**Corded robotic pool cleaner: one-page brief**

**Who and why**
- Owners of private pools who want floor, walls and waterline brushed, vacuumed and filtered without help.
- Sold under our consumer brand, at a shelf price of about €700.

**Goals**
- Climb the walls and clean along the waterline.
- Get over step edges, and over floor drains that stand 12 mm proud.
- Hold at least 4 litres of dirt, and stop dust of 20 micron.
- Draw at least 15 m³/h of water.
- Travel at 10 m/min or more.
- Show the dirt without being opened; empty without tools.
- Let its water out when lifted.

**Limits**
- With handle up: at most 530 mm wide, 450 mm long and 510 mm high.
- At most 10 kg without cable.
- 24 V, 130 W, IP68 to 5 m.
- Chlorinated water, strong sun, sand and grit.

**Loads**
- Lifted by its handle while full of water: 220 N.
- Drawn to the pool's edge by its cable: 100 N.

**Safety**
- A child's finger (8.6 mm test rod) must not reach a moving pump blade, with the filter in or out.

**Must fit**
- Our poolside supply, 24 V DC and 7 A, which carries the switch.
- Our 18 m floating cable. Its angled plug takes a two-pole M20 panel socket that is mounted from behind.

**Volume and cost**
- 10,000 a year.
- Factory cost of €190 at most, with tooling spread over three years.

**Maker**
- A contract moulder of household goods with hand assembly.
- Its presses mould one material at a time.
- It has no plastic welding.

## Design

## What the pool asks

At 5 m the water presses on anything dry with 0.5 bar. Sand reaches every bearing outside the dry space. The lift of 220 N is about 83 N of robot (8.5 kg) and 137 N of trapped water, so the handle is sized for the water and drains matter.

At the waterline part of the robot leaves the water. I take half its dry weight, 42 N, as the climbing load. On rollers of 47 mm radius that is 42 × 0.047 = 2.0 N m.

## Layout: the same at both ends

The pump stands upright in the middle and blows up, so that its jet presses the robot down. A filter lies on each side of it, and a scrubbing roller at each end.

| Choice | Taken | Rejected, and why |
|---|---|---|
| Running gear | Two tracks round the rollers' ends | Wheels alone: the axles are 307 mm apart, and a step's edge between them would catch the belly |
| Drive | One gear motor; the rollers carry torque to the other track | Two motors could steer, but the second adds about 440 g, a bearing, two seals and a motor bridge. It would also lie only 4 mm above the control board |
| Filter | Two baskets | One basket 300 long and 112 deep needs 119 mm of width for 4 litres; between motor unit and end wall there are 95 |
| Handle | Each end slides and locks alone | A fixed handle can't be set askew to lean the robot along the waterline |

The cost aim settles the single motor. It also favours a body that is unchanged by a half turn: lids, windows, flanks, side plates, baskets and arms each need one tool for two pieces.

## Tracks that can't jump

The motor gives 3 N m at 60 rpm, and 6 N m at peak. From 12 cogs to 16, the rollers get 4 N m at 45 rpm, twice the climbing load before friction. Speed is π × 0.094 × 45 = 13.3 m/min.

At peak the track pulls 6 / 0.0201 = 300 N. Two guide wheels press it about 160° round the top pulley, so that at least five cogs share this. They also leave no room for a cog to climb out.

Hung on the motor shaft alone, the pulley would load the box's bearing with more than the whole 300 N and lever against the gearbox. So a carrier outside the track holds a second bearing for it, which leaves the first one 141 N. The shaft's weakest section is its 4 mm cross hole, 24.4 mm from there: 141 × 24.4 / 31.5 mm³ = about 110 MPa in bending at peak. The track's pretension, the torque and the hole's notch come on top, so the shaft's fatigue must be worked out before release.

Bearings in the water are plain plastic with 0.3 mm of play, so that grit passes.

The other track's top pulley idles. Its 26 teeth turn a pinion of 10, whose eccentric rocks a finned brush under the belly 2.6 times a second. The eccentric's throw of 7 at 30 mm from the brush axis gives 13.5° each way.

## Water in at the floor, out at the top

Two slots of 15.5 mm in the floor lead up to the baskets. Water lifts a rubber flap, leaves its dirt, passes the mesh into the tub and goes to the pump. A deck shuts the tub, or the pump would draw through the shell's seams.

The baskets have 4 × 5 × 2 panes of 50 × 31 mm, or 0.062 m² of 20 micron mesh. At 15 m³/h the water crosses it at 0.07 m/s.

The impeller has a lead of 45 mm and turns at 2,800 rpm. Without slip it would move 2.1 m/s through 3,300 mm², or 25 m³/h; the target asks for 60% of that.

The outlet guard passes a rod of at most 5.4 mm. With a basket out, 18 vanes below the impeller leave at most 8.2 mm between their inner edges, but about 10 mm between their outer ones. That is too wide for the 8.6 mm rod, so there must be 22 vanes: 1.8 mm thick at the top, they leave π × 68 / 22 − 1.8 = 7.9 mm there, at the price of a little flow.

## One dry box

Both motors and the board share one box, so that there is one large seal to test. As the maker can't weld, twelve screws close it on an O-ring of 3 mm cord, squeezed by 23%. Each shaft has two greased lip seals.

The box floor is 3 mm thick and 80.5 mm wide: 0.05 × 80.5² / (2 × 3²) = 18 MPa at its long edges. That calls for glass-filled PP, whose creep at this stress is still to be worked out.

Supply lead, pump and drive have plugs of three different series, so none fits another's header. The lead enters by a gland, with loops inside that let the cover rise.

## Handle and cable pull

The grip is an extruded oval of 38 × 26 mm with 2.5 mm walls and two webs. Taken as simply supported, it bends at 220 × 216 / 4 = 11,900 N mm, or about 6 MPa. A deep rib in each shoulder takes the lift into the arm, and a slider at the arm's foot passes it to the flank, which is screwed to the chassis.

The socket sits in the rear end housing. Ribs take the cable's pull round the tub's corner, and a finger laps behind the flank.

## Materials and processes

At 10,000 a year moulds pay for nearly every shape; constant sections are extruded and sawn.

| Pieces | Material | Process, and what it asks |
|---|---|---|
| Shell, chassis, deck, side plates, arms | ASA, for the sun | Moulded; 3 or 2.5 mm walls, draft |
| Windows, basket covers | PC | Moulded apart, as presses take one material |
| Motor box and cover, impeller | PP-GF30 | Moulded; the box's bearing seat is bored |
| Baskets | PP | Moulded over cut mesh |
| Pulleys, guide wheels, journals, knobs | Acetal | Moulded |
| Tracks | TPU | Moulded endless |
| Corner caps | TPE | Moulded, snapped on |
| Roller tubes, grip | PVC | Extruded |
| Roller sleeves | Foam | Cast on a core, stretched over flutes |
| Third brush | TPE | Extruded |
| Brush pinion | Stainless 316 | Metal injection moulded |
| Motor bracket | Stainless 304 | Stamped |
| Gaskets, intake flaps | Foam, EPDM | Die-cut |

Motors, shaft seals, the 6900 bearing, O-rings, gland, socket and screws are bought.

## Building it and changing a track

1. Drain flaps, gaskets and third brush go into the chassis, then the closed motor unit.
2. Rollers, guide wheels, tracks and top pulleys follow, then the end housings.
3. Carriers, side plates, journals and corner caps close the sides.
4. Deck, handle with flanks, top frame, baskets, lids and outlet cover go on from above.

A track comes off from outside, after caps, journals, side plate, carrier, roller flanges and top pulley. The baskets lift out under hinged lids.

## Check against the brief

| Target | Verdict |
|---|---|
| 530 × 450 × 510 mm | Met: 476 × 401 × 456 |
| 10 kg | Met by estimate: 8.5 kg |
| 24 V, 130 W | Met by estimate at rated load: (4.2 + 1.0) A × 24 V = 125 W, and under 2 W for the board, leave only about 3 W. The draw must be measured, and the board must cap it |
| 5 m, IP68 | To be tested; the pump's lip seals need their maker's rating for 0.5 bar at 2,800 rpm, or must give way to a pressure type |
| 4 litres | Met: about 4.5 clear of the intake chambers |
| 20 micron | Met by the mesh; the seals round it are to be tested |
| 15 m³/h | To be tested |
| 10 m/min | Met: 13.3 |
| Drains 12 mm proud | To be tested: the roller flanges, at 12.0, and the lugs, at 13.6, turn and so roll over a drain; the belly's drain flaps clear it by 16.4 − 12 = 4.4 mm, less what the foam sinks under load |
| Step edges, walls, waterline | Step edges to be tested. Walls and waterline not met yet, as the jet alone can't hold the weight under water; to be tested with more buoyancy foam |
| Dirt in view, emptied without tools | View not met yet: the windows are near-black and must be clear or lightly tinted. Emptying met, by hand latches |
| Drains when lifted | Met: four flaps of 66 mm |
| 220 N lift | Grip met: 6 MPa, where PVC yields at about 45; arms and slots to be tested |
| 100 N cable pull | To be tested |
| Finger rod | Met from above: 5.4 mm. From below not met yet, as a rod pushed steeply up may pass between the vanes' outer ends; to be tested once these stand closer |
| Supply and cable | Socket met; supply met at the rated 5.2 A, to be tested at peaks |
| Chlorine, sun, sand and grit | Not shown: acetal and PC need ageing tests, the bearings a grit test, and the knob springs must be 316 instead of 304 |
| €190 | Not costed; one drive motor and the shared tools serve it, but quotes and assembly times must settle it |

Weak spots, all still open:

- With one motor the robot can't steer on a flat floor. Coverage rests on timed reversing, tilt sensing and the askew handle. If these leave floor uncleaned in a pool, it needs the second motor.
- At 15 m³/h the jet pushes with only about 4 N, against an estimated 6.5 N of weight under water. Climbing needs the suction under the belly and the foam's grip. More buoyancy foam must bring the weight down to what these hold, at about 0.1 litre per newton; tests on a wall must show how much, as it also costs grip on the floor.
- Both motors' peaks add up to 8.5 A, above the supply's 7 A, so the board must limit the current.
- With a choked filter, at 0.1 bar, the intake ducts' walls may bow by about 1 mm, though a web ties them in the middle. Whether the gaskets, squeezed by 0.9 mm, then stay tight is to be tested.
- There are 87 screws to drive by hand.

I haven't yet put the closer vanes, the extra foam, the clearer windows or the 316 springs in the model below. I won't release it until the vanes keep the rod out, nor until it crosses a drain, climbs a wall and cleans along the waterline.

design.py (build123d, millimetres) builds the pieces and their assembly, and ends with product, the parts list, where each made piece names the folder of its shop programs. Its other words: bodies: what moves as one, the first standing still; joins: how the copies of a body hold; joints: a tree, each at 0 in the pose drawn; after: joints that move first; holds_by: the pair that keeps a setting, or hand, or load; loops: pins that close a linkage; couples: gears, screws, belts and cables; followers: pushed along until they touch; rolls: how it runs on the floor; springs: their two ends; cables: drawn only; order: each copy with the way it comes from, and how far; show: about six seconds of the product at work; comes_out: pulls right out; along: threaded on before the wire is fixed; limbs: a latch, tab or flap that bends as part of its piece; yearly: how many are made in a year; spec: the ratings, loads, sizes and flows of such a product; drives: what moves each axis. Part 1 of 4:

FILE: design.py
"""Corded, tracked pool cleaner with two foam rollers. x runs along the rollers, the front grille looks to -y."""

import math
from functools import cache

from build123d import *


ADD, CUT, KEEP = Mode.ADD, Mode.SUBTRACT, Mode.INTERSECT
X, Y, Z = Vector(1, 0, 0), Vector(0, 1, 0), Vector(0, 0, 1)
BOTH = (-1, 1)
TURNS = [Rot(0, 0, 180), Location()]

# Mouldings and their screws
WALL = 3
SKIN = 2.5  # lids, covers and handle
SEAM = 0.4
DRAFT, FINE_DRAFT, SHUT_OFF = 0.7, 0.55, 3
CORNER_R, ROOT_R, SEAT_R = WALL / 2, 1, 0.5  # inside corners: between walls, at ribs and bosses, and where another piece stands close
BOSS_D, PILOT_D, CLEAR_D = 8.5, 3.3, 4.6  # for thread-forming screws of 4.2
SMALL_BOSS_D, SMALL_PILOT_D, SMALL_CLEAR_D = 6.2, 2.3, 3.3  # for those of 2.9

# Rollers and tracks
ROLLER_Y, ROLLER_Z = 153.5, 47
FOAM_END, FOAM_EDGE = 139, 4
TUBE_D, TUBE_WALL, SPIGOT_L = 50, 3, 26
KEYS, KEY_W, FLOOD_R, FLOOD_D = 4, 2.5, 15, 7
FLUTES, FLUTE_H, FOAM_STRETCH = 12, 2, 0.06
TRACK_IN, TRACK_OUT = 164, 190
BAND, LUG_H, LUG_R = 2.5, 5, 9.2
COG_H, COG_W, COG_FLANK = 3, 5.4, 20
LUGS = 40
ROLLER_COGS, ROLLER_DRUM_R = 16, 26.3
FLANGE_D, FLANGE_T, STEP_D = 70, 3, 61
TOP_Z, TOP_COGS, TOP_DRUM_R = 99, 12, 19.5
GUIDE_Y, GUIDE_Z, GUIDE_R = 42, 88, 16
STUD_D, STUD_END, WHEEL_END, IDLE_STUD_D = 12, 194, 192, 10
CARRIER_X, CARRIER_T, CARRIER_W = 205, 4, 24
JOURNAL_D, SEAT_D, BUSH_L, BUSH_RIM = 16, 20, 7, 1.5
ROLLER_SEAT_X, ROLLER_PAD_X, TOP_SEAT_X, JOURNAL_END, JOURNAL_FLATS = 196, 209.2, 210.2, 211.5, 13
WET_PLAY = 0.3  # lets grit through the bearings

# Shell: y, half width, top, bottom, shoulder (width, height, fullness), radius of the flank
HULL = [
    (0, 189.0, 261.8, 88, 48, 51, 0.50, 400),
    (27, 188.7, 261.3, 88, 45, 48, 0.55, 400),
    (54, 187.8, 259.8, 89, 39, 41, 0.64, 400),
    (81, 186.0, 257.3, 91, 36, 38, 0.68, 380),
    (108, 183.0, 253.3, 94, 36, 36, 0.67, 330),
    (135, 178.6, 247.7, 100, 37, 34, 0.65, 270),
    (162, 172.3, 240.2, 108, 38, 32, 0.62, 210),
    (190, 163.3, 230.8, 119.5, 40, 30, 0.60, 150),
]
CROWN_R, BELLY_R, WAIST_Z = 1000, 1150, 174
BEZEL_Y, BEZEL_BACK, BEZEL_EDGE = 188, 185, 2.5
MIDDLE_Y, FLANK_X, COVER_X = 75.5, 132.5, 78  # seams round the middle of the shell
LID_Y, LID_SEAM_FRONT, LID_SEAM_BACK = 123, 185, 202
WINDOW = [(-168, 77), (168, 77), (150, 167), (0, 172), (-150, 167)]
WINDOW_T = 2
WINDOW_SCREWS = [(s * x, y) for s in BOTH for x, y in ((133, 88), (124, 159))]
LID_VENTS = [(39, 179), (116, 178), (158, 171)]
GRILLE_W, GRILLE_TOP, GRILLE_BOTTOM, GRILLE_Y = 148, 213, 138, 161
LOUVRES, LOUVRE_MIDDLE, LOUVRE_END = 6, (146, 10.3), (153, 8.3)  # the lowest one's height, and their pitch
TOP_LOUVRE = (207.3, 198)  # a seventh follows the roof behind the lip
RIB_PITCH, RIB_PAIR = 60, 5.6
LIP_SCREW_X, LIP_SCREW_Z, LIP_SCREW_Y, APRON_Z = 141, 119, 166, 105
GRILLE_SCREW_Z = 151
OUTLET_D, SPOKES, SPOKE_T, GUARD_Z, GUARD_H, GUARD_HUB_R = 74, 16, 1.6, 249, 9.5, 7.5
GUARD_RINGS, GUARD_RING_H = (20.7, 27.4), 4.5  # low between the spokes, they keep a child's finger out
BADGE_Y, BADGE_L, BADGE_W, BADGE_SUNK = 140, 70, 16, 0.3
LABEL_X, LABEL_L, LABEL_W, LABEL_SUNK = 153.5, 35, 30, 0.2
SILL_Y, SILL_HOLES, SILL_PITCH, SILL_D, CORNER_HOLE = 175.5, 9, 29, 2.5, (142, 171, 154)
TAB_X, TAB_Y, TAB_W = -99, 0, 24
SNAP_Y, SNAP_W, SNAP_L, BARB = 27, 10, 15, 0.8
HINGE_X, HINGE_Y, HINGE_Z, HINGE_D, HINGE_L = 50, 60, 251, 5, 36
HOOK_IN, HOOK_OUT, HOOK_W, HOOK_LEAN = 17.2, 21.5, 24, 27
CATCH_Y, CATCH_Z, CATCH_L, CATCH_W, CATCH_T, CATCH_BARB, CATCH_RAMP = 168.3, 211.8, 23, 14, 1.8, 1.6, 30
SOCKET_Y, SOCKET_Z, SOCKET_D, SOCKET_HOLE = 117, 183, 20, 20.5
SOCKET_PEG, SOCKET_PEG_HOLE, SOCKET_BACK, SOCKET_BOOT = 14, 3, 10.3, 24
WALL_RIBS, WALL_RIB_Y, WALL_RIB_T = (162.5, 172, 181.5), 135, 1.5  # their heights, and where and how thick they begin
FINGER_X, FINGER_Y, FINGER_Z, FINGER_W = 181.6, 68, 206, 7

# Side plate: x, bottom, nose, height of the fender's front and knee, the ridge's y and z, height of the middle
PLATE_X, PLATE_BOW, PLATE_EDGE = 215, 1600, 3
FENDER = [
    (217, 31.0, 189.0, 93.0, 110.5, 79, 117.0, 130.5),
    (196, 30.5, 189.5, 95.5, 113.0, 78, 121.0, 131.7),
    (184, 30.0, 190.0, 97.5, 116.0, 73, 143.5, 132.7),
    (154, 29.0, 191.0, 99.5, 121.0, 71, 166.0, 135.0),
]
CHEEK = [(-168, 80), (168, 80), (167, 124), (155, 137), (156, 159), (144, 156), (0, 116), (-144, 156), (-156, 159), (-155, 137), (-167, 124)]
CHEEK_X, RIM_X, FENDER_X = 149, 196, 158
PLATE_HOLE_Y, PLATE_HOLE_Z, PLATE_HOLE_D, PLATE_WELL_X = 27, 98, 6, 211
SCOOP_Y, SCOOP_Z, SCOOP_SUNK, ROCKER_NOTCH = 115, 48, 6, [(53, 22), (37, 40)]
CAP_X, CAP_SLANT = 216.5, 0.06
CAP = [(168, 22), (185, 22), (195, 36), (195, 52), (195, 58), (193, 59.5), (188, 60),
       (177, 62), (170, 83), (150, 83), (137, 83), (131, 70), (131, 57), (131, 40), (147, 22)]
CAP_PEGS, CAP_PEG_D = [(175, 46), (150, 69), (138, 58)], 4

# Handle: the seam's x and z, the section's angle, half width, height of the grey and of the black half
PIVOT_Z = 177.5
ARM = [
    (215.5, PIVOT_Z, 0, 23.0, 11, 11),
    (220.0, 220, 0, 24.5, 11, 11),
    (224.5, 265, 0, 25.0, 11, 11),
    (227.0, 302, 3, 25.0, 11, 11),
    (223.0, 333, 12, 25.0, 11, 11),
    (216.0, 351, 18, 25.0, 13, 12),
    (208.0, 365, 24, 30.5, 29, 18),
    (194.0, 383, 38, 32.5, 30, 18),
    (175.0, 399, 54, 32.5, 30, 17.5),
    (146.0, 415, 73, 32.5, 31, 17),
    (112.0, 422, 90, 32.5, 34, 15.5),
]
COLLAR_X, GRIP_END, GRIP_Z, GRIP_W, GRIP_H, GRIP_PORT = 90, 108, 428, 38, 26, 9
PAD, PAD_D, PAD_H = (210.5, 361, 26), 46, 17.4  # on the seam, like a section
ARM_SCREW_Z = (212, 353)  # the lower one
KEEL_T, KEEL_H = 3.8, 20
SLOT_L, SLOT_W, SLOT_RIM_L, SLOT_RIM_W, SLOT_X = 110, 13, 144, 37, 192.5
NOTCHES, NOTCH_PITCH, LOCK_D, NOTCH_H = 8, 13, 18, 4
HANDLE_Y = -NOTCH_PITCH / 2  # the notch that the handle stands in
KNOB_D, KNOB_X, KNOB_TRAVEL = 26, 237.5, 7
SLIDER_D, STEM_D, STEM_END, CUP_X = 15, 8.6, 223, 215.5
HEAD_X, HEAD_T, HEAD_D = 209.8, 2.6, 19
END_PLAY = 0.5
FLANK_SCREW_Z, FLANK_WELL_X = 151, 177

# Chassis
TUB_X, TUB_Y, TUB_END, FLOOR_Z, SHELF_Z, RIM_Z, TUB_TOP = 162, 103, 158, 18, 100, 141.5, 200
EAR_Y, EAR_Z, EAR_W = 66, 220, 32
LEAD_D, LEAD_Y = 7, 39
INTAKE_L, INTAKE_W, INTAKE_Y = 230, 15.5, 92.2
INTAKE_WEB = 1.5  # across the middle of each duct and of the chamber over it; it ties their long walls against the suction
KNEE_Z, INTAKE_TOP, INTAKE_KEY = 50, (88.5, 108), 6  # above the knee a duct leans toward its basket and widens
GASKET_W, GASKET_T, GASKET_SQUEEZE = 4, 3, 0.9
POST_Y, POST_Z, POST_D, POST_END = 90, 53, 14, 208
BLOCK_L, BLOCK_W, BLOCK_T, BLOCK_PITCH, BLOCK_X = 100, 44, 39, 48, 115
DRAIN_X, DRAIN_Y, DRAIN_D, DRAIN_SPOKES = 115, 50, 66, 8
BRUSH_Z, BRUSH_BAR, BRUSH_BUSH_D, TUNNEL_W, BRUSH_END = 33, 6, 12, 30, 155.8
MODULE, WHEEL_TEETH, PINION_TEETH, TOOTH_SHIFT, BACKLASH, TOOTH_W, TEETH_X = 2, 26, 10, 0.4, 0.15, 6.8, 192.5
PINION_Z, PINION_STUD_D = TOP_Z - MODULE * (WHEEL_TEETH + PINION_TEETH) / 2, 8
THROW, ECCENTRIC_D, ECCENTRIC_H, ECCENTRIC_X = 7, 26, 3.8, 204.4
ROCKER_X, ROCKER_T, ROCKER_HUB = 204, 3, 8
BAR_END, BAR_TAP, BAR_DRILL = ROCKER_X - 2, 7.5, 10

# Motor unit
BOX_LEFT, BOX_RIGHT, BOX_W, BOX_FLOOR, BOX_TOP = -110, 139.5, 82, 65, 125
BOX_FEET = [(x, s * 31) for x in (-20, 70) for s in BOTH]
BOX_SCREW_OUT = 12.5  # from the inside of the wall
BOX_SCREWS = [(x, s * (BOX_W / 2 + BOX_SCREW_OUT)) for x in (-80, -17, 46, 109) for s in BOTH]
BOX_SCREWS += [(x, s * 26) for x in (BOX_LEFT - BOX_SCREW_OUT, BOX_RIGHT + BOX_SCREW_OUT) for s in BOTH]
CORD_D, GROOVE_W, GROOVE_H, GROOVE_OUT = 3, 4, 2.3, 5.5
GEAR_X, GEAR_D, GEAR_L, GEAR_CAN, GEAR_SHAFT_D, GEAR_SHAFT_L, GEAR_PCD, GEAR_PILOT = 134, 36, 39.5, 57, 10, 46, 28, 22
PIN_X, PIN_D, PIN_L = 168, 4, 24
BEARING_X, BEARING_W, BEARING_RING = 140.6, 6, 13.8  # 6900; it shares its bore with the seals
NOSE_D, NOSE_END = 28, 161.6
PUMP_Z, PUMP_D, PUMP_L, PUMP_SHAFT_D, PUMP_SHAFT_L, PUMP_PCD, PUMP_PILOT = 194, 63, 95, 8, 44, 44, 25
SEAL_D, SEAL_W, SEAL_GAP, SEAL_PRESS, PUMP_SEAL_Z = 22, 7, 0.3, 0.04, 199.7
IMPELLER_Z, IMPELLER_D, BLADES, BLADE_SWEEP, BLADE_LEAD = 222, 71, 4, 70, 45
DUCT_D, DUCT_Z, DUCT_TOP, BELL_D, VANES = 73, 219, 255, 100, 18
LEGS = [(a * 58, b * 27) for a in BOTH for b in BOTH]
LEG_Z, LEG_D, LEG_FLOOR = 141, 13, 2.1
GLAND_X, GLAND_PANEL, GLAND_H = -88, 2, 23
BOARD_X, BOARD_Z, BOARD_L, BOARD_W, BOARD_R, BOARD_T = -70, 75, 72, 74, 7, 1.6
BOARD_HOLES = [(a * (BOARD_L / 2 - 5), b * (BOARD_W / 2 - 5)) for a in BOTH for b in BOTH]
# Place and pitch of each plug: JST VH, JST NV and Molex Micro-Fit, so that no lead fits another's header
TERMINALS = {"supply": (-22, -18, 3.96), "pump": (22, -18, 5), "drive": (22, 16, 3)}
BRACKET_T, BRACKET_Z, BRACKET_FOOT, BRACKET_W = 2, 76, 24, 64
BRACKET_SCREWS = [(-15, s * 25) for s in BOTH]

# Filter baskets
BASKET_L, BASKET_W, BASKET_H, BASKET_Y, BASKET_WALL, BASKET_DRAFT = 304, 65.5, 114, 119, 2, 0.6
BASKET_Z, BASKET_GAP, BRIM_L, BRIM_W = SHELF_Z + GASKET_T - GASKET_SQUEEZE, 0.3, 313, 73
THROAT_H, THROAT_END, PORT_Y, PORT_W, FLAP_LAP = 22, 4, -6.5, 17, 3.5
PANES, PANE_PITCH, PANE_W, PANE_Z, PANE_H, MULLION_RIB = 5, 55, 50, 28, 66, 6
MESH_T = 0.5
FLAP_SCREWS, FLAP_Y, FLAP_T, CLAMP_W, CLAMP_T = (-100, -35, 35, 100), -20.7, 1, 7.4, 2
LATCH_W, LATCH_T, LATCH_BARB, LATCH_BARB_W = 24, 1.4, 1.5, 14
COVER_GAP, COVER_LIP, COVER_KEY_L, COVER_KEY_T, COVER_KEY_H = 0.15, 1.5, 10, 1.5, 3
HOOD_L, HOOD_END, HOOD_EDGE, HOOD_H, HOOD_R, HOOD_RIDGE = 278, 30, 3, 33.8, 115, -19
BAY_L, BAY_Y, SPINE_Y, SPINE_H, SPINE_T = 90, -4, 10, 28.2, 2.7


def lean(height, angle=DRAFT):
    """How far a drafted wall leans over that height."""
    return height * math.tan(math.radians(angle))


def along(at, way, x_dir=None):
    return Plane(origin=at, x_dir=x_dir, z_dir=way).location


def cone(at, way, length, d, taper=DRAFT):
    """A boss or core pin that is d across at its start and narrows by its draft."""
    place = Plane(origin=at, z_dir=way)
    return Solid.make_cone(d / 2, d / 2 - lean(length, taper), length, place) if taper else Solid.make_cylinder(d / 2, length, place)


def pilot(at, way, depth, d=PILOT_D):
    """The cored hole for a thread-forming screw, d across half way down."""
    return cone(at, way, depth, d + lean(depth, FINE_DRAFT), FINE_DRAFT)


def slab(x=(-300, 300), y=(-300, 300), z=(-100, 600)):
    return Solid.make_box(x[1] - x[0], y[1] - y[0], z[1] - z[0], Plane((x[0], y[0], z[0])))


def inset(points, by):
    """A counter-clockwise polygon with every side moved inward."""
    corners = [Vector(*p) for p in points]
    inward = [Z.cross(b - a).normalized() for a, b in zip(corners, corners[1:] + corners[:1])]
    moved = [p + (m + n) * (by / (1 + m.dot(n))) for p, m, n in zip(corners, inward[-1:] + inward, inward)]
    return [(p.X, p.Y) for p in moved]


def curves(points, degrees):
    """The control points of each curve in a closed chain of lines (degree 1) and Bezier curves."""
    ring = [*points, points[0]]
    return [ring[sum(degrees[:k]):sum(degrees[:k + 1]) + 1] for k in range(len(degrees))]


def outline(plane, points, degrees=None):
    chain = curves([plane.from_local_coords(Vector(p)) for p in points], degrees or [1] * len(points))
    return Wire([Edge.make_line(*c) if len(c) == 2 else Edge.make_bezier(*c) for c in chain])


def prism(plane, points, start, end, degrees=None):
    return Solid.extrude(Face(outline(plane.offset(start), points, degrees)), plane.z_dir * (end - start))


def patched(rows, degrees, slant=0.0):
    """A body across x that runs from the first outline (x, points) to the last, drawn toward those between; x falls with y by slant."""
    planes = [[Vector(x - slant * y, y, z) for y, z in points] for x, points in rows]
    nets = [curves(points, degrees) for points in planes]
    sides = [Face.make_bezier_surface([net[k] for net in nets]) for k in range(len(degrees))]
    ends = [Face(outline(Plane.XY, points, degrees)) for points in (planes[0], planes[-1])]
    return Solid(Shell(sides + ends)).fix()


def tapered(at, length, width, height, taper=DRAFT, radius=0.0):
    """A block that stands on at, or hangs from it if height is negative, and narrows by its draft."""
    with BuildPart() as p:
        with BuildSketch(Plane(origin=at, x_dir=X, z_dir=Z * math.copysign(1, height))):
            RectangleRounded(length, width, radius) if radius else Rectangle(length, width)
        extrude(amount=abs(height), taper=taper)
    return p.part


def corners(part, where=lambda edge: True, side=1):
    """The edges at which two faces meet in a sharp inside corner, or with side -1 in an outside one."""
    meeting = {}
    for face in part.faces():
        for edge in filter(where, face.edges()):
            meeting.setdefault(edge, []).append((face.normal_at(edge @ 0.5), edge % 0.5))
    return [edge for edge, sides in meeting.items() if len(sides) == 2 and side * sides[0][0].cross(sides[0][1]).dot(sides[1][0]) > 0.7]


def level(height, axis=Z):
    """Picks the edges that lie wholly at that height along the axis."""
    return lambda edge: all(abs((edge @ t).dot(axis) - height) < 0.01 for t in (0, 0.5, 1))


def mirror_x(shape):
    return shape.mirror(Plane.YZ)


def mirrored(half):
    return [*half, *((-a, b) for a, b in reversed(half))]


def across(y):
    return Plane.XZ.offset(-y)


PILLOW = [2, 3, 2, 3, 2, 3, 2, 3]


def pillow(w, top, bottom, rx, rz, full, flank_r, low=(42, 30)):
    """Control points of a section of the shell: crowned top, flanks and belly, joined by four shoulders."""

    def shoulder(edge, way, radius, wide, high):
        xa = w - wide
        za = edge - way * xa**2 / (2 * radius)
        zb = za - way * high
        xb = w - (zb - WAIST_Z) ** 2 / (2 * flank_r)
        m, n = -way * xa / radius, -(zb - WAIST_Z) / flank_r
        z = (za + m * (xb - xa - n * zb)) / (1 - m * n)
        x = xb + n * (z - zb)
        return [(xa, za), (xa + full * (x - xa), za + full * (z - za)), (xb + full * (x - xb), zb + full * (z - zb)), (xb, zb)]

    upper, lower = shoulder(top, 1, CROWN_R, rx, rz), shoulder(bottom, -1, BELLY_R, *low)
    za, zb = upper[3][1], lower[3][1]
    side = [*lower, (w - (za - WAIST_Z) * (zb - WAIST_Z) / (2 * flank_r), (za + zb) / 2), *upper[::-1]]
    other = [(-x, z) for x, z in reversed(side)]
    return [other[-1], (0, 2 * bottom - lower[0][1]), *side, (0, 2 * top - upper[0][1]), *other[:-1]]


@cache
def hull(depth=0.0):
    """The smooth body that every cover of the shell is cut from, or the body that lies depth under its skin."""
    rows = [(-r[0], *r[1:]) for r in HULL[:0:-1]] + HULL
    return Solid.make_loft([outline(across(r[0]), inset(pillow(*r[1:]), depth), PILLOW) for r in rows])


def hull_row(y):
    a, b = next((a, b) for a, b in zip(HULL, HULL[1:]) if abs(y) <= b[0])
    return [u + (v - u) * (abs(y) - a[0]) / (b[0] - a[0]) for u, v in zip(a, b)]


def crown(x, y):
    """Height of the shell's top."""
    return hull_row(y)[2] - x * x / (2 * CROWN_R)


def flank(y, z):
    """Half width of the shell."""
    return hull_row(y)[1] - (z - WAIST_Z) ** 2 / (2 * hull_row(y)[7])


def behind_bezel(y):
    """All that lies behind a plane that leans back like the bezel."""
    return prism(Plane.YZ, [(60, LID_SEAM_FRONT - 100), (y + lean(100), LID_SEAM_FRONT - 100),
                            (y - lean(100), LID_SEAM_FRONT + 100), (60, LID_SEAM_FRONT + 100)], -200, 200)


@cache
def nose():
    """One end of the shell, with the flat bezel and its rounded edge."""
    with BuildPart() as p:
        add(hull())
        add(behind_bezel(BEZEL_Y), mode=KEEP)
        fillet(p.faces().filter_by(GeomType.PLANE).sort_by(Axis.Y)[-1].edges(), BEZEL_EDGE)
    return p.part


def cheek_zone(grow=0.0, start=CHEEK_X):
    """Where the black side plate takes the place of the grey shell."""
    return prism(Plane.YZ, inset(CHEEK, -grow), start - grow, 260, [1, 1, 3, 2, 3, 1])


def middle_zone(grow=0.0):
    """The middle of the shell, between its two seams; they close in on the flanks for draft."""
    y = MIDDLE_Y + grow
    return prism(Plane.XY, mirrored([(FLANK_X, -y), (210, -y + 1.5), (210, y - 1.5), (FLANK_X, y)]), 60, 280)


def lid_zone(grow=0.0):
    slope = (LID_SEAM_BACK - LID_SEAM_FRONT) / (BEZEL_BACK - LID_Y)
    low = LID_SEAM_FRONT - grow
    return prism(Plane.YZ, [(LID_Y - grow, low + slope * (BEZEL_BACK - LID_Y)), (BEZEL_BACK - 1, low),
                            (230, low - 2), (230, 290), (LID_Y - grow, 290)], -230, 230)


def window_zone(grow=0.0, back=0.0):
    """The window as seen from above; back runs it on toward the middle."""
    slope = (WINDOW[1][0] - WINDOW[2][0]) / (WINDOW[2][1] - WINDOW[1][1])
    with BuildPart() as p:
        with BuildSketch(Plane.XY.offset(200)) as s:
            add(Face(outline(Plane.XY, [(x + math.copysign(back * slope, x), y - back) if y < LID_Y else (x, y) for x, y in inset(WINDOW, -grow)],
                             [1, 1, 2, 1])))
            fillet(s.vertices().group_by(Axis.Y)[-1], 6 + grow)
        extrude(amount=70)
    return p.part


def recess_section(y, grow=0.0):
    opening = pillow(GRILLE_W, GRILLE_TOP, GRILLE_BOTTOM, 24, 19, 0.6, 130, (26, 21))
    return outline(across(y), inset(opening, lean(BEZEL_Y - y, 3) - grow), PILLOW)


def recess(start, end, grow=0.0):
    """The hollow that the grille lies in."""
    return Solid.make_loft([recess_section(start, grow), recess_section(end, grow)], ruled=True)


def lip_screws():
    return [Vector(s * LIP_SCREW_X, LIP_SCREW_Y, LIP_SCREW_Z) for s in BOTH]


def louvres():
    """Seven bowed louvres and five pairs of ribs on the back wall of the recess."""
    heights, w = [(LOUVRE_MIDDLE[0] + k * LOUVRE_MIDDLE[1], LOUVRE_END[0] + k * LOUVRE_END[1]) for k in range(LOUVRES)], GRILLE_W + 3
    with BuildPart() as p:
        add(slab(x=(-w, w), y=(GRILLE_Y - 2, GRILLE_Y), z=(GRILLE_BOTTOM - 5, GRILLE_TOP + 5)))
        for middle, end in [*heights, TOP_LOUVRE]:
            bow = lambda t: [(-w, end - t), (0, 2 * middle - end - t), (w, end - t), (w, end + t), (0, 2 * middle - end + t), (-w, end + t)]
            add(Solid.make_loft([outline(across(y), bow(t), [2, 1, 2, 1]) for y, t in ((GRILLE_Y - 1, 1.1), (GRILLE_Y + 6, 0.8))], ruled=True))
        fillet(corners(p.part), SEAT_R)
        for x in (k * RIB_PITCH + s * RIB_PAIR / 2 for k in range(-2, 3) for s in BOTH):
            add(prism(Plane.XY, [(x - 1.2, GRILLE_Y - 1.5), (x + 1.2, GRILLE_Y - 1.5), (x + 0.9, GRILLE_Y + 4), (x - 0.9, GRILLE_Y + 4)],
                      GRILLE_BOTTOM - 5, GRILLE_TOP + 5))
        for s in BOTH:
            add(cone((s * RIB_PITCH, GRILLE_Y - 0.5, GRILLE_SCREW_Z), Y, 5.8, SMALL_BOSS_D))  # screw boss
    return p.part


def catch_notch():
    """The lid's catch reaches through it into the recess."""
    return along((0, CATCH_Y - 0.25, CATCH_Z + 2), Y, X) * tapered((0, 0, 0), CATCH_W + 3, 10, 25, -SHUT_OFF)


def sill_holes():
    """They let air and water through the floor and corners of the recess: where each begins, and its way."""
    xs = [(k - (SILL_HOLES - 1) / 2) * SILL_PITCH for k in range(SILL_HOLES) if 2 * k != SILL_HOLES - 1]
    floor = [(Vector(x, SILL_Y, GRILLE_BOTTOM + 0.6 + x * x / (2 * BELLY_R)), Vector(0, -0.3, -1).normalized()) for x in xs]
    return floor + [(Vector(s * CORNER_HOLE[0], *CORNER_HOLE[1:]), Vector(s, -0.3, -0.6).normalized()) for s in BOTH]


def wall_rib(z, plan, degrees=None):
    """A level rib with that plan, which thickens from the plan's first corner toward the bezel."""
    blade = along((TUB_X, plan[0][1], z), Y, X) * tapered((0, 0, 0), 100, WALL_RIB_T, 120, -FINE_DRAFT)
    return prism(Plane.XY, plan, z - WALL, z + WALL, degrees) & blade


def wall_ribs():
    """Three ribs take the cable's pull from a side wall round the tub's corner to the recess,
    and a fourth ends in a finger behind the flank."""
    x, y, inner, outer, back = TUB_X + SEAM, TUB_END + SEAM, GRILLE_W - 1, FINGER_X + 10, BEZEL_BACK + 1
    round_tub = [(x + 0.5, WALL_RIB_Y), (outer, WALL_RIB_Y), (outer, back), (inner, back), (inner, y), (x - 5, y), (x, y), (x, y - 5)]
    behind_flank = prism(Plane.XY, mirrored([(FINGER_X - 0.1, FINGER_Y), (FINGER_X, MIDDLE_Y + SEAM)]), 60, 280)
    with BuildPart() as p:
        add([wall_rib(z, round_tub, [1, 1, 1, 1, 1, 2, 1]) for z in WALL_RIBS])
        add(wall_rib(FINGER_Z, [(FINGER_X - FINGER_W, FINGER_Y), (outer, FINGER_Y), (outer, back), (x, back)]))
        add(hull(1.5), mode=KEEP)
        add([middle_zone(SEAM) - behind_flank, lid_zone(SEAM / 2)], mode=CUT)
    return p.part


@cache
def housing():
    """An end housing as it leaves the mould."""
    rise = lambda y, z: (y, LID_SEAM_BACK + z + (LID_Y - y) * 0.15)
    on_rib = lambda edge: any(all(abs((edge @ t).Z - z) < WALL_RIB_T for t in (0, 1)) for z in (*WALL_RIBS, FINGER_Z))
    with BuildPart() as p:
        add(nose())
        add([middle_zone(SEAM), lid_zone(SEAM / 2)], mode=CUT)
        with BuildPart(mode=CUT) as room:
            add(hull(WALL) & slab(y=(50, BEZEL_BACK)))
            fillet(room.faces().sort_by(Axis.Y)[-1].edges(), CORNER_R)
        add(window_zone(SEAM, 10) & slab(y=(50, LID_Y + 2)), mode=CUT)
        add([cheek_zone(SEAM), mirror_x(cheek_zone(SEAM))], mode=CUT)
        add(slab(x=(3 - LIP_SCREW_X, LIP_SCREW_X - 3), y=(TUB_END - 1, TUB_END + SKIN), z=(APRON_Z, 125)) - hull(1.5))  # apron over the roller
        add(slab(x=(-CHEEK_X - 2, CHEEK_X + 2), y=(50, TUB_END), z=(60, 135)), mode=CUT)  # the chassis closes the belly
        add(recess(TUB_END, BEZEL_BACK, WALL))
        fillet(corners(p.part, lambda edge: level(BEZEL_BACK, Y)(edge) and (edge @ 0.5).Z < LID_SEAM_FRONT - 1), CORNER_R)
        add([wall_ribs(), mirror_x(wall_ribs())])
        fillet(corners(p.part, lambda edge: on_rib(edge) and abs((edge % 0.5).Z) < 0.5), SEAT_R)
        with BuildPart(mode=CUT) as hollow:
            add(recess(GRILLE_Y, BEZEL_Y + 3))
            fillet(hollow.faces().sort_by(Axis.Y)[0].edges(), CORNER_R)
            add(louvres(), mode=CUT)
        add([cone((at.X, TUB_END, at.Z), Y, LIP_SCREW_Y - TUB_END, 14.4) for at in lip_screws()])
        add([cone((at.X, TUB_END, at.Z), Y, 26, 14.8, -1) & hull(1.5) for at in lip_screws()])
        add([cone((at.X, TUB_END - 1, at.Z), Y, LIP_SCREW_Y - TUB_END - WALL + 1, BOSS_D + 1) for at in lip_screws()], mode=CUT)
        add([cone(at + Y * 25, -Y, 25, 10.4, 1) for at in lip_screws()], mode=CUT)
        add([cone(at + Y, -Y, 6, CLEAR_D, 0) for at in lip_screws()], mode=CUT)
        add([pilot((s * RIB_PITCH, TUB_END - 1, GRILLE_SCREW_Z), Y, 8.5, SMALL_PILOT_D) for s in BOTH], mode=CUT)
        add(prism(Plane.YZ, [rise(MIDDLE_Y - 5, -0.3), rise(LID_Y + 1, -0.3), rise(LID_Y + 1, 0.3), rise(MIDDLE_Y - 5, 0.3)], -200, 200) - hull(0.2),
            mode=CUT)  # a line that carries the lid's seam on
        add(catch_notch(), mode=CUT)
    return p.part


@cache
def make_front_housing():
    with BuildPart() as p:
        add(housing())
        add([cone(at - way * 2, way, 2 * WALL + 2, SILL_D, 0) for at, way in sill_holes()], mode=CUT)
    return p.part


def socket_place():
    """On the left flank, square to its skin."""
    turn = (flank(SOCKET_Y - 12, SOCKET_Z) - flank(SOCKET_Y + 12, SOCKET_Z)) / 24
    rise = (SOCKET_Z - WAIST_Z) / hull_row(SOCKET_Y)[7]
    return Plane(origin=(-flank(SOCKET_Y, SOCKET_Z) - 0.15, SOCKET_Y, SOCKET_Z), x_dir=(-turn, -1, 0), z_dir=(-1, turn, rise))


def make_rear_housing():
    with BuildPart() as p:
        add(make_front_housing())
        with Locations(socket_place()):
            Cylinder(SOCKET_HOLE / 2, 4 * WALL, mode=CUT)
            with Locations((-SOCKET_PEG, 0)):
                Cylinder(SOCKET_PEG_HOLE / 2, 4 * WALL, mode=CUT)  # it keeps the socket from turning
    return p.part


def gooseneck_sides(x):
    """All between a hook's two sides, which lean so that the halves of the mould can shut on them."""
    return prism(Plane.XZ, [(x + s * (HOOK_W / 2 + lean(h, SHUT_OFF)), HINGE_Z + h) for s, h in ((-1, -30), (1, -30), (1, 12), (-1, 12))], -100, -40)


def gooseneck(x):
    """A hook under the lid that reaches round the edge of the outlet cover to its two pivot pins."""
    top, out = crown(x, HINGE_Y + HOOK_OUT) - WINDOW_T - 1.2, math.copysign(1, x)
    with BuildPart() as p:
        with BuildSketch(Plane.YZ.offset(x - out * (HOOK_W / 2 + 1))):
            with Locations((HINGE_Y, HINGE_Z)):
                Circle(HOOK_OUT)
                Circle(HOOK_IN, mode=CUT)
                Rectangle(2 * HOOK_OUT, HOOK_OUT, align=(Align.CENTER, Align.MIN), mode=CUT)
                Rectangle(HOOK_OUT, 2 * HOOK_OUT, -HOOK_LEAN, align=(Align.MAX, Align.CENTER), mode=CUT)
                Rectangle(HINGE_D - 0.1, HOOK_OUT - 1, -HOOK_LEAN, align=(Align.CENTER, Align.MAX))
            with Locations((HINGE_Y + HOOK_IN, HINGE_Z)):
                Rectangle(HOOK_OUT - HOOK_IN, top - HINGE_Z, align=Align.MIN)
        extrude(amount=HOOK_W + 2, dir=X * out, taper=FINE_DRAFT)
        add(gooseneck_sides(x), mode=KEEP)
        add(cone((x - HINGE_L / 2, HINGE_Y, HINGE_Z), X, HINGE_L, HINGE_D, 0))
    return p.part


def window_seat(x, y):
    """Height at which a boss of the window stands on the lid."""
    return round(crown(x, y) - 11, 1)


def lid_opening(grow=0.0):
    with BuildPart() as p:
        with BuildSketch(Plane.XY.offset(200)):
            with Locations((0, 123)):
                RectangleRounded(280 + 2 * grow, 52 + 2 * grow, 10 + grow)
        extrude(amount=70)
    return p.part


def catch_window():
    """The mould reaches the catch's barb through it."""
    return over_barb((0, CATCH_Y, CATCH_Z), -Y, CATCH_L, CATCH_W, CATCH_BARB, CATCH_RAMP)


def make_lid():
    ledge = WINDOW_T + 0.2
    with BuildPart() as p:
        add(nose())
        add(lid_zone(-SEAM / 2) + window_zone(-0.5), mode=KEEP)
        add(window_zone(SEAM, 10) - hull(ledge), mode=CUT)  # rebate for the window
        with BuildPart(mode=CUT) as room:
            add(hull(SKIN + 0.1) & behind_bezel(BEZEL_BACK + 0.7))
            fillet(room.faces().filter_by(GeomType.PLANE).sort_by(Axis.Y)[-1].edges(), SKIN / 2)
            add(window_zone(SKIN + SEAM, 10) - hull(ledge + SKIN), mode=CUT)
        add([lid_opening(), recess(BEZEL_BACK - 1, BEZEL_Y + 3, 0.1)], mode=CUT)
        add([gooseneck(s * HINGE_X) for s in BOTH])
        add(catch_window(), mode=CUT)
        # A detent that lets go at a pull of about 10 N
        add(snap_hook((0, CATCH_Y, CATCH_Z), -Y, CATCH_L, width=CATCH_W, thick=CATCH_T, barb=CATCH_BARB, ramp=CATCH_RAMP))
        for x, y in WINDOW_SCREWS:
            seat = window_seat(x, y)
            add(cone((x, y, seat - 2), Z, 12, SMALL_BOSS_D + 4.6, -1) & hull(ledge + 1))
            fillet(corners(p.part, lambda edge: math.dist(tuple(edge @ 0.5)[:2], (x, y)) < SMALL_BOSS_D), ROOT_R)
            add([cone((x, y, seat), Z, 16, SMALL_BOSS_D + 0.6, -1), cone((x, y, seat - 3), Z, 4, SMALL_CLEAR_D, 0)], mode=CUT)
            fillet(corners(p.part, level(seat)), SEAT_R)
        add([cone((s * x, y, 195), Z, 40, 2.5, 0) for s in BOTH for x, y in LID_VENTS], mode=CUT)  # they let the air out
    return p.part


def make_window():
    with BuildPart() as p:
        add(hull())
        add(window_zone(), mode=KEEP)
        add(hull(WINDOW_T), mode=CUT)
        for x, y in WINDOW_SCREWS:
            add(cone((x, y, window_seat(x, y)), Z, 14, SMALL_BOSS_D - 0.3, -DRAFT) & hull(1))
            add(pilot((x, y, window_seat(x, y) - 1), Z, 9, SMALL_PILOT_D), mode=CUT)
        add(cone((0, 86, 245), Z, 20, 5, -1), mode=CUT)  # air vent
        add(tapered((0, BADGE_Y, 235), BADGE_L, BADGE_W, 25, 0, 2) - hull(BADGE_SUNK), mode=CUT)  # field for the name plate
    return p.part


def cover_zone(grow=0.0, past=0.0):
    """The outlet cover as seen from above, with the tab for its screw."""
    with BuildPart() as p:
        with BuildSketch(Plane.XY.offset(230)) as s:
            Rectangle(2 * (COVER_X + grow), 2 * (MIDDLE_Y + past))
            with Locations((TAB_X + 20, TAB_Y)):
                SlotCenterToCenter(38, TAB_W + 2 * grow)
            fillet([v for v in s.vertices() if abs(v.X + COVER_X + grow) < 0.01 and abs(v.Y) < 40], 7 - grow)
        extrude(amount=40)
    return p.part


def hinges():
    return [(a * HINGE_X, b * HINGE_Y) for a in BOTH for b in BOTH]


TAB_SEAT = round(crown(TAB_X, TAB_Y) - 3.4, 1)


def snap_z():
    """Height of the faces on which the outlet cover's hooks catch."""
    return round(crown(COVER_X, SNAP_Y) - SNAP_L, 1)


def make_top_frame():
    sunk = SKIN + 0.2
    with BuildPart() as p:
        add(hull())
        add(slab(x=(-FLANK_X + SEAM / 2, FLANK_X - SEAM / 2), y=(-MIDDLE_Y, MIDDLE_Y), z=(230, 270)), mode=KEEP)
        add(cover_zone(SEAM, 5) - hull(sunk), mode=CUT)  # rebate for the outlet cover
        add(hull(WALL + 0.1) - (cover_zone(SEAM + SKIN, 5) - hull(sunk + SKIN)), mode=CUT)
        fillet(corners(p.part), SEAM)
        below = [cone((0, 0, DUCT_TOP - 6), Z, 12, DUCT_D + 4 * SKIN, -DRAFT)]  # collar over the duct
        below += [cone((x, y, LEG_Z + LEG_FLOOR), Z, 120, LEG_D, -DRAFT) for x, y in LEGS]
        below += [tapered((x, y, HINGE_Z - 5), HINGE_L + 5, HINGE_D + 5, 12, -1) for x, y in hinges()]
        below += [tapered((COVER_X + SEAM + 1.1, s * SNAP_Y, snap_z()), 2.4, SNAP_W + 4, SNAP_L, -DRAFT) for s in BOTH]
        below += [cone((TAB_X, TAB_Y, TAB_SEAT - 4), Z, 8, 14, -1), cone((TAB_X, TAB_Y, TAB_SEAT - 11), Z, 8, SMALL_BOSS_D, -DRAFT)]
        add(Part() + below & hull(sunk + 1))
        add([cone((0, 0, DUCT_TOP), Z, 9, DUCT_D + 0.4, -DRAFT), cone((0, 0, DUCT_TOP + 0.4), -Z, 8, DUCT_D + 2 * SKIN - 0.2, -2)], mode=CUT)
        add([cone((x, y, LEG_Z + 2 * LEG_FLOOR), Z, 120, 8.8, -DRAFT) for x, y in LEGS] + [cone((x, y, LEG_Z), Z, 6, CLEAR_D, 0) for x, y in LEGS],
            mode=CUT)
        for x, y in hinges():
            seat = HINGE_D + WET_PLAY
            add([cone((x - HINGE_L / 2 - 0.3, y, HINGE_Z + WET_PLAY / 2 - 0.05), X, HINGE_L + 0.6, seat, 0),
                 tapered((x, y, HINGE_Z + 0.1), HINGE_L + 0.6, seat, 12, -1)], mode=CUT)
            add(tapered((x, y + math.copysign(4, y), HINGE_Z - 8), HOOK_W + 1, 34, 20, -1), mode=CUT)
        add([tapered((COVER_X + SEAM - 2, s * SNAP_Y, snap_z() - 1), 4, SNAP_W + 1.6, SNAP_L + 3) for s in BOTH], mode=CUT)
        add([cone((TAB_X, TAB_Y, TAB_SEAT - 1.8), Z, 8, 10, -1), pilot((TAB_X, TAB_Y, TAB_SEAT), -Z, 12, SMALL_PILOT_D)], mode=CUT)
        reach = lambda edge, at=(0, 0): math.dist(tuple(edge @ 0.5)[:2], at)
        on_leg = lambda edge: min(reach(edge, at) for at in LEGS) < LEG_D - 3
        on_seat = lambda edge: any(abs((edge @ 0.5).X - x) > HINGE_L / 2 + 2 or abs((edge @ 0.5).Y - y) > HINGE_D / 2 + 2
                                   for x, y in hinges() if reach(edge, (x, y)) < HINGE_L / 2 + 5)
        fillet(corners(p.part, lambda edge: on_leg(edge) and (edge @ 0.5).Z > DUCT_Z or on_seat(edge)
                       or DUCT_D / 2 + SKIN + 1 < reach(edge) < DUCT_D / 2 + 3 * SKIN), ROOT_R)
        fillet(corners(p.part, lambda edge: on_leg(edge) or reach(edge) < DUCT_D / 2 + 2 * SKIN), SEAT_R - 0.1)
    return p.part


def hook_shape(at, way, length, width, side):
    """A body with that side view, so wide half way up the hook; its sides lean so that the halves of the mould can shut on them."""
    front = mirrored([(width / 2 + lean(h - length / 2, SHUT_OFF), h) for h in (-5, length + 10)])
    return (prism(Plane(origin=at, x_dir=way, z_dir=Vector(way).cross(Z)), side, -width, width)
            & prism(Plane(origin=at, x_dir=Z.cross(Vector(way)), z_dir=way), front, -width, width))


def snap_hook(at, way, length, gap=0.25, width=SNAP_W, thick=1.5, barb=BARB, ramp=0):
    """An arm that hangs from above at, with a barb that looks along way and catches at its height; a ramp lets it go again."""
    drop, tip = lean(barb, ramp), barb + gap
    return hook_shape(at, way, length, width, [(-thick, -3.5), (1.1 - thick, -3.5), (tip, -drop - 0.6), (tip, -drop),
                                               (0, lean(gap, ramp)), (-lean(length), length), (-thick - lean(length), length)])


def over_barb(at, way, length, width=SNAP_W, barb=BARB, ramp=0):
    """The room in front of a hook, from which the mould's blade is drawn upward."""
    low, high = -lean(barb, ramp) - 0.3, length + 8
    return hook_shape(at, way, length, width, [(-0.02, low), (barb + 1, low), (barb + 1 + lean(high - low, SHUT_OFF), high), (-0.02 - lean(high), high)])


def guard():
    """Hub, spokes and rings over the outlet; the deep spokes take the swirl from the jet."""
    hoop = lambda r, high: turned([(r - 0.7, GUARD_Z), (r + 0.7, GUARD_Z),
                                   (r + 0.7 - lean(high, 1), GUARD_Z + high), (r - 0.7 + lean(high, 1), GUARD_Z + high)])
    spoke = lambda start, end: tapered(((start + end) / 2, 0, GUARD_Z), end - start, SPOKE_T, GUARD_H, 1)
    with BuildPart() as p:
        add([hoop(GUARD_HUB_R, GUARD_H), *(hoop(r, GUARD_RING_H) for r in GUARD_RINGS)])
        add([Rot(0, 0, k * 360 / SPOKES) * spoke(GUARD_HUB_R if k % 4 else 0, OUTLET_D / 2 - 2.2) for k in range(SPOKES)])
    return p.part


def cover_hooks():
    """Where each of the outlet cover's hooks catches, its way and its length."""
    return [((COVER_X + 0.3, s * SNAP_Y, snap_z() - 0.05), X, SNAP_L - 1.2) for s in BOTH]


def make_outlet_cover():
    r, top, skin = OUTLET_D / 2, GUARD_Z + GUARD_H, HULL[0][2]
    with BuildPart() as p:
        add(hull())
        add(cover_zone(), mode=KEEP)
        add(hull(SKIN), mode=CUT)
        add(turned([(0, GUARD_Z), (r - 1.6, GUARD_Z), (r - 1.1, GUARD_Z + 1), (r - 0.9, skin - 1.5), (0, skin - 1.5)]))  # its rim reaches into the duct
        fillet(corners(p.part), ROOT_R)
        add(turned([(0, GUARD_Z), (r - 3.5, GUARD_Z), (r - 3.3, top + 0.2), (r + 1.4, skin + 0.5), (0, skin + 0.5)]), mode=CUT)
        add(guard())
        add([tapered((x + s * (HINGE_L / 2 - 2.6), y, HINGE_Z + HINGE_D / 2 + WET_PLAY), 4.6, HINGE_D - 0.6, 3, -1)
             for x, y in hinges() for s in BOTH])  # they keep the lids' pins in
        add([snap_hook(*place, 0.1) for place in cover_hooks()])
        add([tapered((COVER_X - 2.7, s * SNAP_Y, crown(COVER_X, SNAP_Y) - 1), 1.2, SNAP_W, -4) for s in BOTH])  # they keep the hooks home
        add(cone((TAB_X, TAB_Y, TAB_SEAT - 1.8), Z, 3.6, 9.8, -1))
        add([cone((TAB_X, TAB_Y, TAB_SEAT), Z, 6, 6.4, -1), cone((TAB_X, TAB_Y, TAB_SEAT - 3), Z, 4, SMALL_CLEAR_D, 0)], mode=CUT)
    return p.part


def slot_shape(x, length, width, height, taper=0.0):
    with BuildPart() as p:
        with BuildSketch(Plane.YZ.offset(x)):
            with Locations((0, PIVOT_Z)):
                SlotOverall(length, width)
        extrude(amount=height, taper=taper)
    return p.part


def make_flank():
    back = SLOT_X - WALL
    with BuildPart() as p:
        add(hull())
        add(middle_zone() & slab(x=(FLANK_X + SEAM / 2, 205)), mode=KEEP)
        add(cheek_zone(SEAM, 100), mode=CUT)
        with BuildPart(mode=ADD) as rim:
            add(slot_shape(SLOT_X - 9, SLOT_RIM_L, SLOT_RIM_W, 9, 3))
            fillet(rim.faces().sort_by(Axis.X)[-1].edges(), 1.5)
        add(hull(WALL), mode=CUT)
        add(slot_shape(back - 9, SLOT_RIM_L - 2 * WALL, SLOT_RIM_W - 2 * WALL, 9, 3), mode=CUT)
        add(slot_shape(back + 0.5, SLOT_L + 7, LOCK_D + 4, -NOTCH_H - 0.5, 1))  # notched rail behind the slot
        add([cone((back - 6, (k - (NOTCHES - 1) / 2) * NOTCH_PITCH, PIVOT_Z), X, 6, LOCK_D + 0.6, 1) for k in range(NOTCHES)], mode=CUT)
        add(slot_shape(back - 8, SLOT_L + 0.3, SLOT_W + 0.3, 12, DRAFT), mode=CUT)
        for y in (-EAR_Y, EAR_Y):  # bosses that are screwed to the chassis' ears
            add(cone((TUB_X, y, EAR_Z), X, 25, BOSS_D - 0.5, -DRAFT) & hull(1.5))
            add(pilot((TUB_X, y, EAR_Z), X, 18.5), mode=CUT)
        add(cone((FLANK_WELL_X - SKIN, 0, FLANK_SCREW_Z), X, flank(0, FLANK_SCREW_Z) - FLANK_WELL_X + 1, 13, -DRAFT))
        add([cone((FLANK_WELL_X, 0, FLANK_SCREW_Z), X, 14, 8.6, -DRAFT), cone((FLANK_WELL_X - 4, 0, FLANK_SCREW_Z), X, 5, CLEAR_D, 0)], mode=CUT)
    return p.part


FENDER_CURVES = [1, 3, 3, 3, 2, 3, 3, 3]


def fender_outline(bottom, nose_y, front, knee, ridge_y, ridge_z, middle):
    half = [(164, bottom), (180, bottom), (nose_y, 45), (nose_y, 62), (nose_y, 80), (180, front - 6),
            (162, front), (132, front + 10), (ridge_y + 2 + 0.45 * (ridge_z - knee), knee), (ridge_y, ridge_z)]
    return [(-164, bottom), *half, (0, 2 * middle - ridge_z), *((-y, z) for y, z in half[:0:-1])]


def plate_face(y):
    return PLATE_X - y * y / (2 * PLATE_BOW)


@cache
def fender(depth=0.0):
    """The side plate's bowed face with its rounded edge and the fenders over the track, or the body that lies depth inside."""
    with BuildPart() as p:
        add(patched([(r[0] - depth, inset(fender_outline(*r[1:]), depth)) for r in FENDER], FENDER_CURVES))
        add(Solid.make_cylinder(PLATE_BOW - depth, 200, Plane((PLATE_X - PLATE_BOW, 0, 0), x_dir=-X, z_dir=Z)), mode=KEEP)
        if depth < 1 or depth == WALL:
            fillet(p.faces().filter_by(GeomType.CYLINDER)[0].edges(), max(PLATE_EDGE - depth, CORNER_R))
    return p.part


def scoop(grow=0.0):
    """The sunk strip along the bottom of the side plate, which follows its bow."""
    r, top = PLATE_BOW - grow, SCOOP_Z + grow / 2
    strip = turned([(r - SCOOP_SUNK, 15), (r + 9, 15), (r + 9, top + 9), (r, top), (r - SCOOP_SUNK, top - 9)])
    section = lambda x, end: outline(Plane.YZ.offset(x), mirrored([(end + 20 + grow, 15), (end - 10 + grow, SCOOP_Z + 15)]))
    ends = Solid.make_loft([section(PLATE_X - 20, SCOOP_Y - 12), section(PLATE_X + 4, SCOOP_Y + 6)], ruled=True)
    return Pos(PLATE_X - PLATE_BOW, 0, 0) * Rot(0, 0, 180) * strip & ends


def track_way(grow=0.0):
    """What is cut from the fenders so that chassis, track and rollers pass."""
    side = [(100, 0), (RIM_X, 0), (RIM_X, 61), (RIM_X, 69.5), (188, 71), (167, 75.5), (FENDER_X, 77.5), (FENDER_X, 90), (FENDER_X, 110), (100, 111)]
    tub = along((TUB_X + 0.5 + grow, 0, 140), -X, Y) * tapered((0, 0, 0), 2 * TUB_END + 1, 120, 40, -SHUT_OFF)
    return [prism(Plane.XZ, inset(side, -grow), -220, 220, [1, 1, 2, 1, 2, 1, 1, 1]), tub]


def guide_studs():
    return [(s * GUIDE_Y, GUIDE_Z) for s in BOTH]


def plate_holes():
    return [(s * PLATE_HOLE_Y, PLATE_HOLE_Z) for s in BOTH]

def roller_seats():
    return [Vector(ROLLER_SEAT_X, s * ROLLER_Y, ROLLER_Z) for s in BOTH]


def make_side_plate():
    """It stands on two posts of the chassis and comes off outward, after its two screws and the rollers' journals."""
    behind_face = lambda shapes: (Part() + shapes & fender(1.5)) - scoop(1.5)
    around = lambda y, z, d: lambda edge: abs(math.dist((abs((edge @ 0.5).Y), (edge @ 0.5).Z), (y, z)) - d / 2) < 0.6
    with BuildPart() as p:
        add(hull() & cheek_zone())
        add(fender() - scoop())
        add(hull(WALL), mode=CUT)
        with BuildPart(mode=CUT) as room:
            add(fender(WALL) - scoop(WALL))
            fillet(corners(room.part, lambda edge: (edge @ 0.5).Z < SCOOP_Z, -1), CORNER_R)
        add(track_way(), mode=CUT)
        fillet(corners(p.part, lambda edge: (edge @ 0.5).Z > TOP_Z and TUB_X + 1 < (edge @ 0.5).X < TRACK_OUT), CORNER_R)
        add(prism(Plane.YZ, mirrored(ROCKER_NOTCH), RIM_X - 1, PLATE_X), mode=CUT)  # notch at the brush rocker
        # Bosses for the chassis' posts, the rollers' bushes and the screws, and two ribs
        bosses = [(WHEEL_END, POST_Y, POST_Z, POST_D + 4.2), (ROLLER_SEAT_X, ROLLER_Y, ROLLER_Z, SEAT_D + 4.6),
                  (CARRIER_X + CARRIER_T, PLATE_HOLE_Y, PLATE_HOLE_Z, PLATE_HOLE_D + 4.6)]
        for x, y, z, d in bosses:
            add(behind_face([cone((x, s * y, z), X, PLATE_X - x, d, -DRAFT) for s in BOTH]))
            fillet(corners(p.part, around(y, z, d)), ROOT_R)
        rib_y = (POST_Y + ROLLER_Y) / 2
        add(behind_face([along((RIM_X + 1, s * rib_y, POST_Z), X, Y) * tapered((0, 0, 0), ROLLER_Y - POST_Y, 1.5, 20, -DRAFT) for s in BOTH]))
        fillet(corners(p.part, lambda edge: abs((edge @ 0.5).Z - POST_Z) < 1.5 and abs(abs((edge @ 0.5).Y) - rib_y) < 5), SEAT_R)
        add([cone((ROLLER_PAD_X, at.Y, at.Z), -X, 4, SEAT_D + 4.2, -DRAFT) for at in roller_seats()])  # under the journals' heads
        holes = [cone(at, X, 15, SEAT_D, FINE_DRAFT) for at in roller_seats()]
        for s in BOTH:
            holes += [cone((POST_END, s * POST_Y, POST_Z), -X, 20, POST_D + 0.2 - 2 * lean(POST_END - TUB_X, FINE_DRAFT), -FINE_DRAFT)]
            holes += [cone((WHEEL_END - 0.1, s * POST_Y, POST_Z), X, 1, POST_D + 1.2, 45)]  # lead-in
            holes += [cone((plate_face(y) - 5, s * y, z), X, 8, CAP_PEG_D + 0.2, 0) for y, z in CAP_PEGS]
        for y, z in plate_holes():
            holes += [cone((PLATE_WELL_X, y, z), X, 6, PLATE_HOLE_D, -DRAFT), cone((PLATE_WELL_X - 3, y, z), X, 4, SMALL_CLEAR_D, 0)]
        add(holes, mode=CUT)
        fillet(corners(p.part, level(POST_END, X)), CORNER_R)
    return p.part


@cache
def cap_body(depth=0.0):
    rim = inset(CAP, depth)
    top = CAP_X - depth + CAP_SLANT * 140
    toward = lambda f: [(y + (161 - y) * f, z + (52 - z) * f) for y, z in rim]
    return patched([(top, toward(0.22)), (top, toward(0.04)), (top - 5, toward(0.015)), (top - 21, rim)], [3] * 5, CAP_SLANT)


def cap_base(lift=0.0):
    """All that lies inboard of the cap, which wraps round the nose of the side plate."""
    return prism(Plane.XY, [(150, 110), (210 + lift, 110), (197 + lift, 215), (150, 215)], -20, 120)


def cap_peg(y, z):
    """Its head is pushed through the side plate."""
    neck = Vector(plate_face(y + CAP_PEG_D / 2) - WALL - 0.1, y, z)
    return (cone(neck, X, 18, CAP_PEG_D - 0.1, -DRAFT) & cap_body(1)) + cone(neck, -X, 2.5, CAP_PEG_D + 1, 20)


def make_corner_cap():
    """A soft bumper that pulls off, over the roller's journal."""
    with BuildPart() as p:
        add(cap_body())
        add([cap_body(2), cap_base(), fender(-0.2)], mode=CUT)
        add([cap_peg(y, z) for y, z in CAP_PEGS])
    return p.part


def make_mirrored_cap():
    with BuildPart() as p:
        add(make_corner_cap())
        mirror(about=Plane.XZ, mode=Mode.REPLACE)
    return p.part


@cache
def arm_rows(count=30):
    """Rows at even steps along the arm, on curves through the given ones that never overshoot them."""
    steps = [math.dist(a[:2], b[:2]) for a, b in zip(ARM, ARM[1:])]
    rates = [[(v - u) / h for u, v in zip(a, b)] for a, b, h in zip(ARM, ARM[1:], steps)]
    slopes = [rates[0], *([2 * m * n / (m + n) if m * n > 0 else 0 for m, n in zip(a, b)] for a, b in zip(rates, rates[1:])), rates[-1]]
    rows = []
    for i in range(count):
        s, k = i * sum(steps) / (count - 1), 0
        while k < len(steps) - 1 and s > steps[k]:
            s, k = s - steps[k], k + 1
        t, h = s / steps[k], steps[k]
        rows.append([(1 + 2 * t) * (1 - t) ** 2 * a + t * (1 - t) ** 2 * h * m + t * t * (3 - 2 * t) * b + t * t * (t - 1) * h * n
                     for a, b, m, n in zip(ARM[k], ARM[k + 1], slopes[k], slopes[k + 1])])
    return rows


def arm_plane(row):
    """A section's plane: its x runs across the arm, its y out of the arch."""
    a = math.radians(row[2])
    return Plane(origin=(row[0], 0, row[1]), x_dir=Y, z_dir=(math.sin(a), 0, -math.cos(a)))


def arm_half(row, side, depth=0.0):
    """Control points of half a section from the seam to its middle: side 1 is the grey half, -1 the black."""
    high = row[4] if side > 0 else row[5]
    w, h = row[3] - depth, high - depth
    base = -side * 1.0 * bool(depth)
    flare = 0.14 if side > 0 else 0.4
    points = [(w + flare * bool(depth), base), (w - flare * 0.8 * h, 0.8 * h),
              (w * 0.8, 0.95 * h), (w * 0.5, 0.985 * h), (w * 0.38, h), (w * 0.2, h), (0, h)]
    return [(u, v * side) if k else (u, v) for k, (u, v) in enumerate(points)]


def arm_section(row, side, depth=0.0):
    half = arm_half(row, side, depth)
    return outline(arm_plane(row), [*half, *((-u, v) for u, v in half[-2::-1])], [3, 6, 3, 1])


@cache
def arm_body(side, depth=0.0):
    """Half of an arm from the round end at its pivot to the collar, or the room inside it."""
    rows = arm_rows()
    with BuildPart() as p:
        add(Solid.make_loft([arm_section(r, side, depth) for r in rows]))
        half = arm_half(rows[0], side, depth)
        end = Face(outline(arm_plane(rows[0]), [*half, (0, half[0][1])], [3, 3, 1, 1]))
        add(Solid.revolve(end, 180, Axis((0, 0, PIVOT_Z), -X)))
        if side < 0:  # round end of the pad inside the arch
            pad = arm_plane(PAD)
            add(cone(pad.origin - pad.y_dir * 6, -pad.y_dir, PAD_H - 6 - depth, PAD_D - 2.3 * depth, 32))
    return p.part


def arm_seam(z):
    rows = arm_rows()
    a, b = next((a, b) for a, b in zip(rows, rows[1:]) if z <= b[1])
    return a[0] + (b[0] - a[0]) * (z - a[1]) / (b[1] - a[1])


def arm_screws():
    """Where the heads of the screws bear that hold the two halves of an arm together."""
    return [Vector(round(arm_seam(z) - 5.5, 1), 0, z) for z in ARM_SCREW_Z]


def seam_corner(grow=0.0):
    """The seam turns up into the collar with a radius."""
    x, z = ARM[-1][0] + grow, ARM[-1][1] + grow
    return prism(Plane.XZ, [(x - 3, z - 6), (x + 10, z - 6), (x + 10, z - 2), (x, z), (x, z + 10), (x, z + 40), (x - 3, z + 40)],
                 -40, 40, [1, 1, 2, 1, 1, 1])


def make_outer_arm():
    with BuildPart() as p:
        add(arm_body(1))
        add(arm_body(1, SKIN), mode=CUT)
        add(seam_corner(SEAM), mode=CUT)
        add(tapered((LABEL_X, 0, GRIP_Z), LABEL_L, LABEL_W, 30, 0, 4) - arm_body(1, LABEL_SUNK), mode=CUT)  # field for a label
        cup = Vector(CUP_X - SKIN, 0, PIVOT_Z)  # for the knob
        add(cone(cup, X, 20, KNOB_D + 4.8, -DRAFT) & (arm_body(1, 1) + cone(cup, X, 6, KNOB_D + 8)))
        add([cone((CUP_X, 0, PIVOT_Z), X, 20, KNOB_D + 0.8, -DRAFT), cone((CUP_X - 4, 0, PIVOT_Z), X, 5, SLIDER_D + WET_PLAY, 0)], mode=CUT)
        add([cone(at + X * SKIN, X, 30, BOSS_D - 0.3, -DRAFT) & (arm_body(1, 1) + cone(at, X, 9, 12)) for at in arm_screws()])
        fillet(corners(p.part, lambda edge: (edge @ 0.5).X > CUP_X - 1), ROOT_R)
        add([pilot(at, X, depth) for at, depth in zip(arm_screws(), (13.6, 17.5))], mode=CUT)
    return p.part


def collar(depth=0.0):
    """The black cuff at the top of the arm, which closes in on the grip."""
    row = ARM[-1]
    upper, lower = arm_half(row, 1), arm_half(row, -1)
    half = [(u, row[1] + v) for u, v in lower[-2:0:-1] + upper[:-1]]
    ring = inset([(0, row[1] - row[5]), *half, (0, row[1] + row[4]), *((-u, v) for u, v in half[::-1])], 0.3 + depth)
    toward = lambda wide, high, low: [(u * wide, GRIP_Z + (v - GRIP_Z) * (high if v > GRIP_Z else low)) for u, v in ring]
    end = COLLAR_X + depth
    return patched([(row[0] + 11 + depth, ring), (end + 4, toward(1, 1, 0.99)), (end, toward(0.9, 0.88, 0.98)), (end, toward(0.76, 0.66, 0.9))],
                   [3] * 8)


def grip_shape(x, length, grow=0.0, taper=0.0):
    with BuildPart() as p:
        with BuildSketch(Plane.YZ.offset(x)):
            with Locations((0, GRIP_Z)):
                SlotOverall(GRIP_W + 2 * grow, GRIP_H + 2 * grow)
        extrude(amount=length, taper=taper)
    return p.part
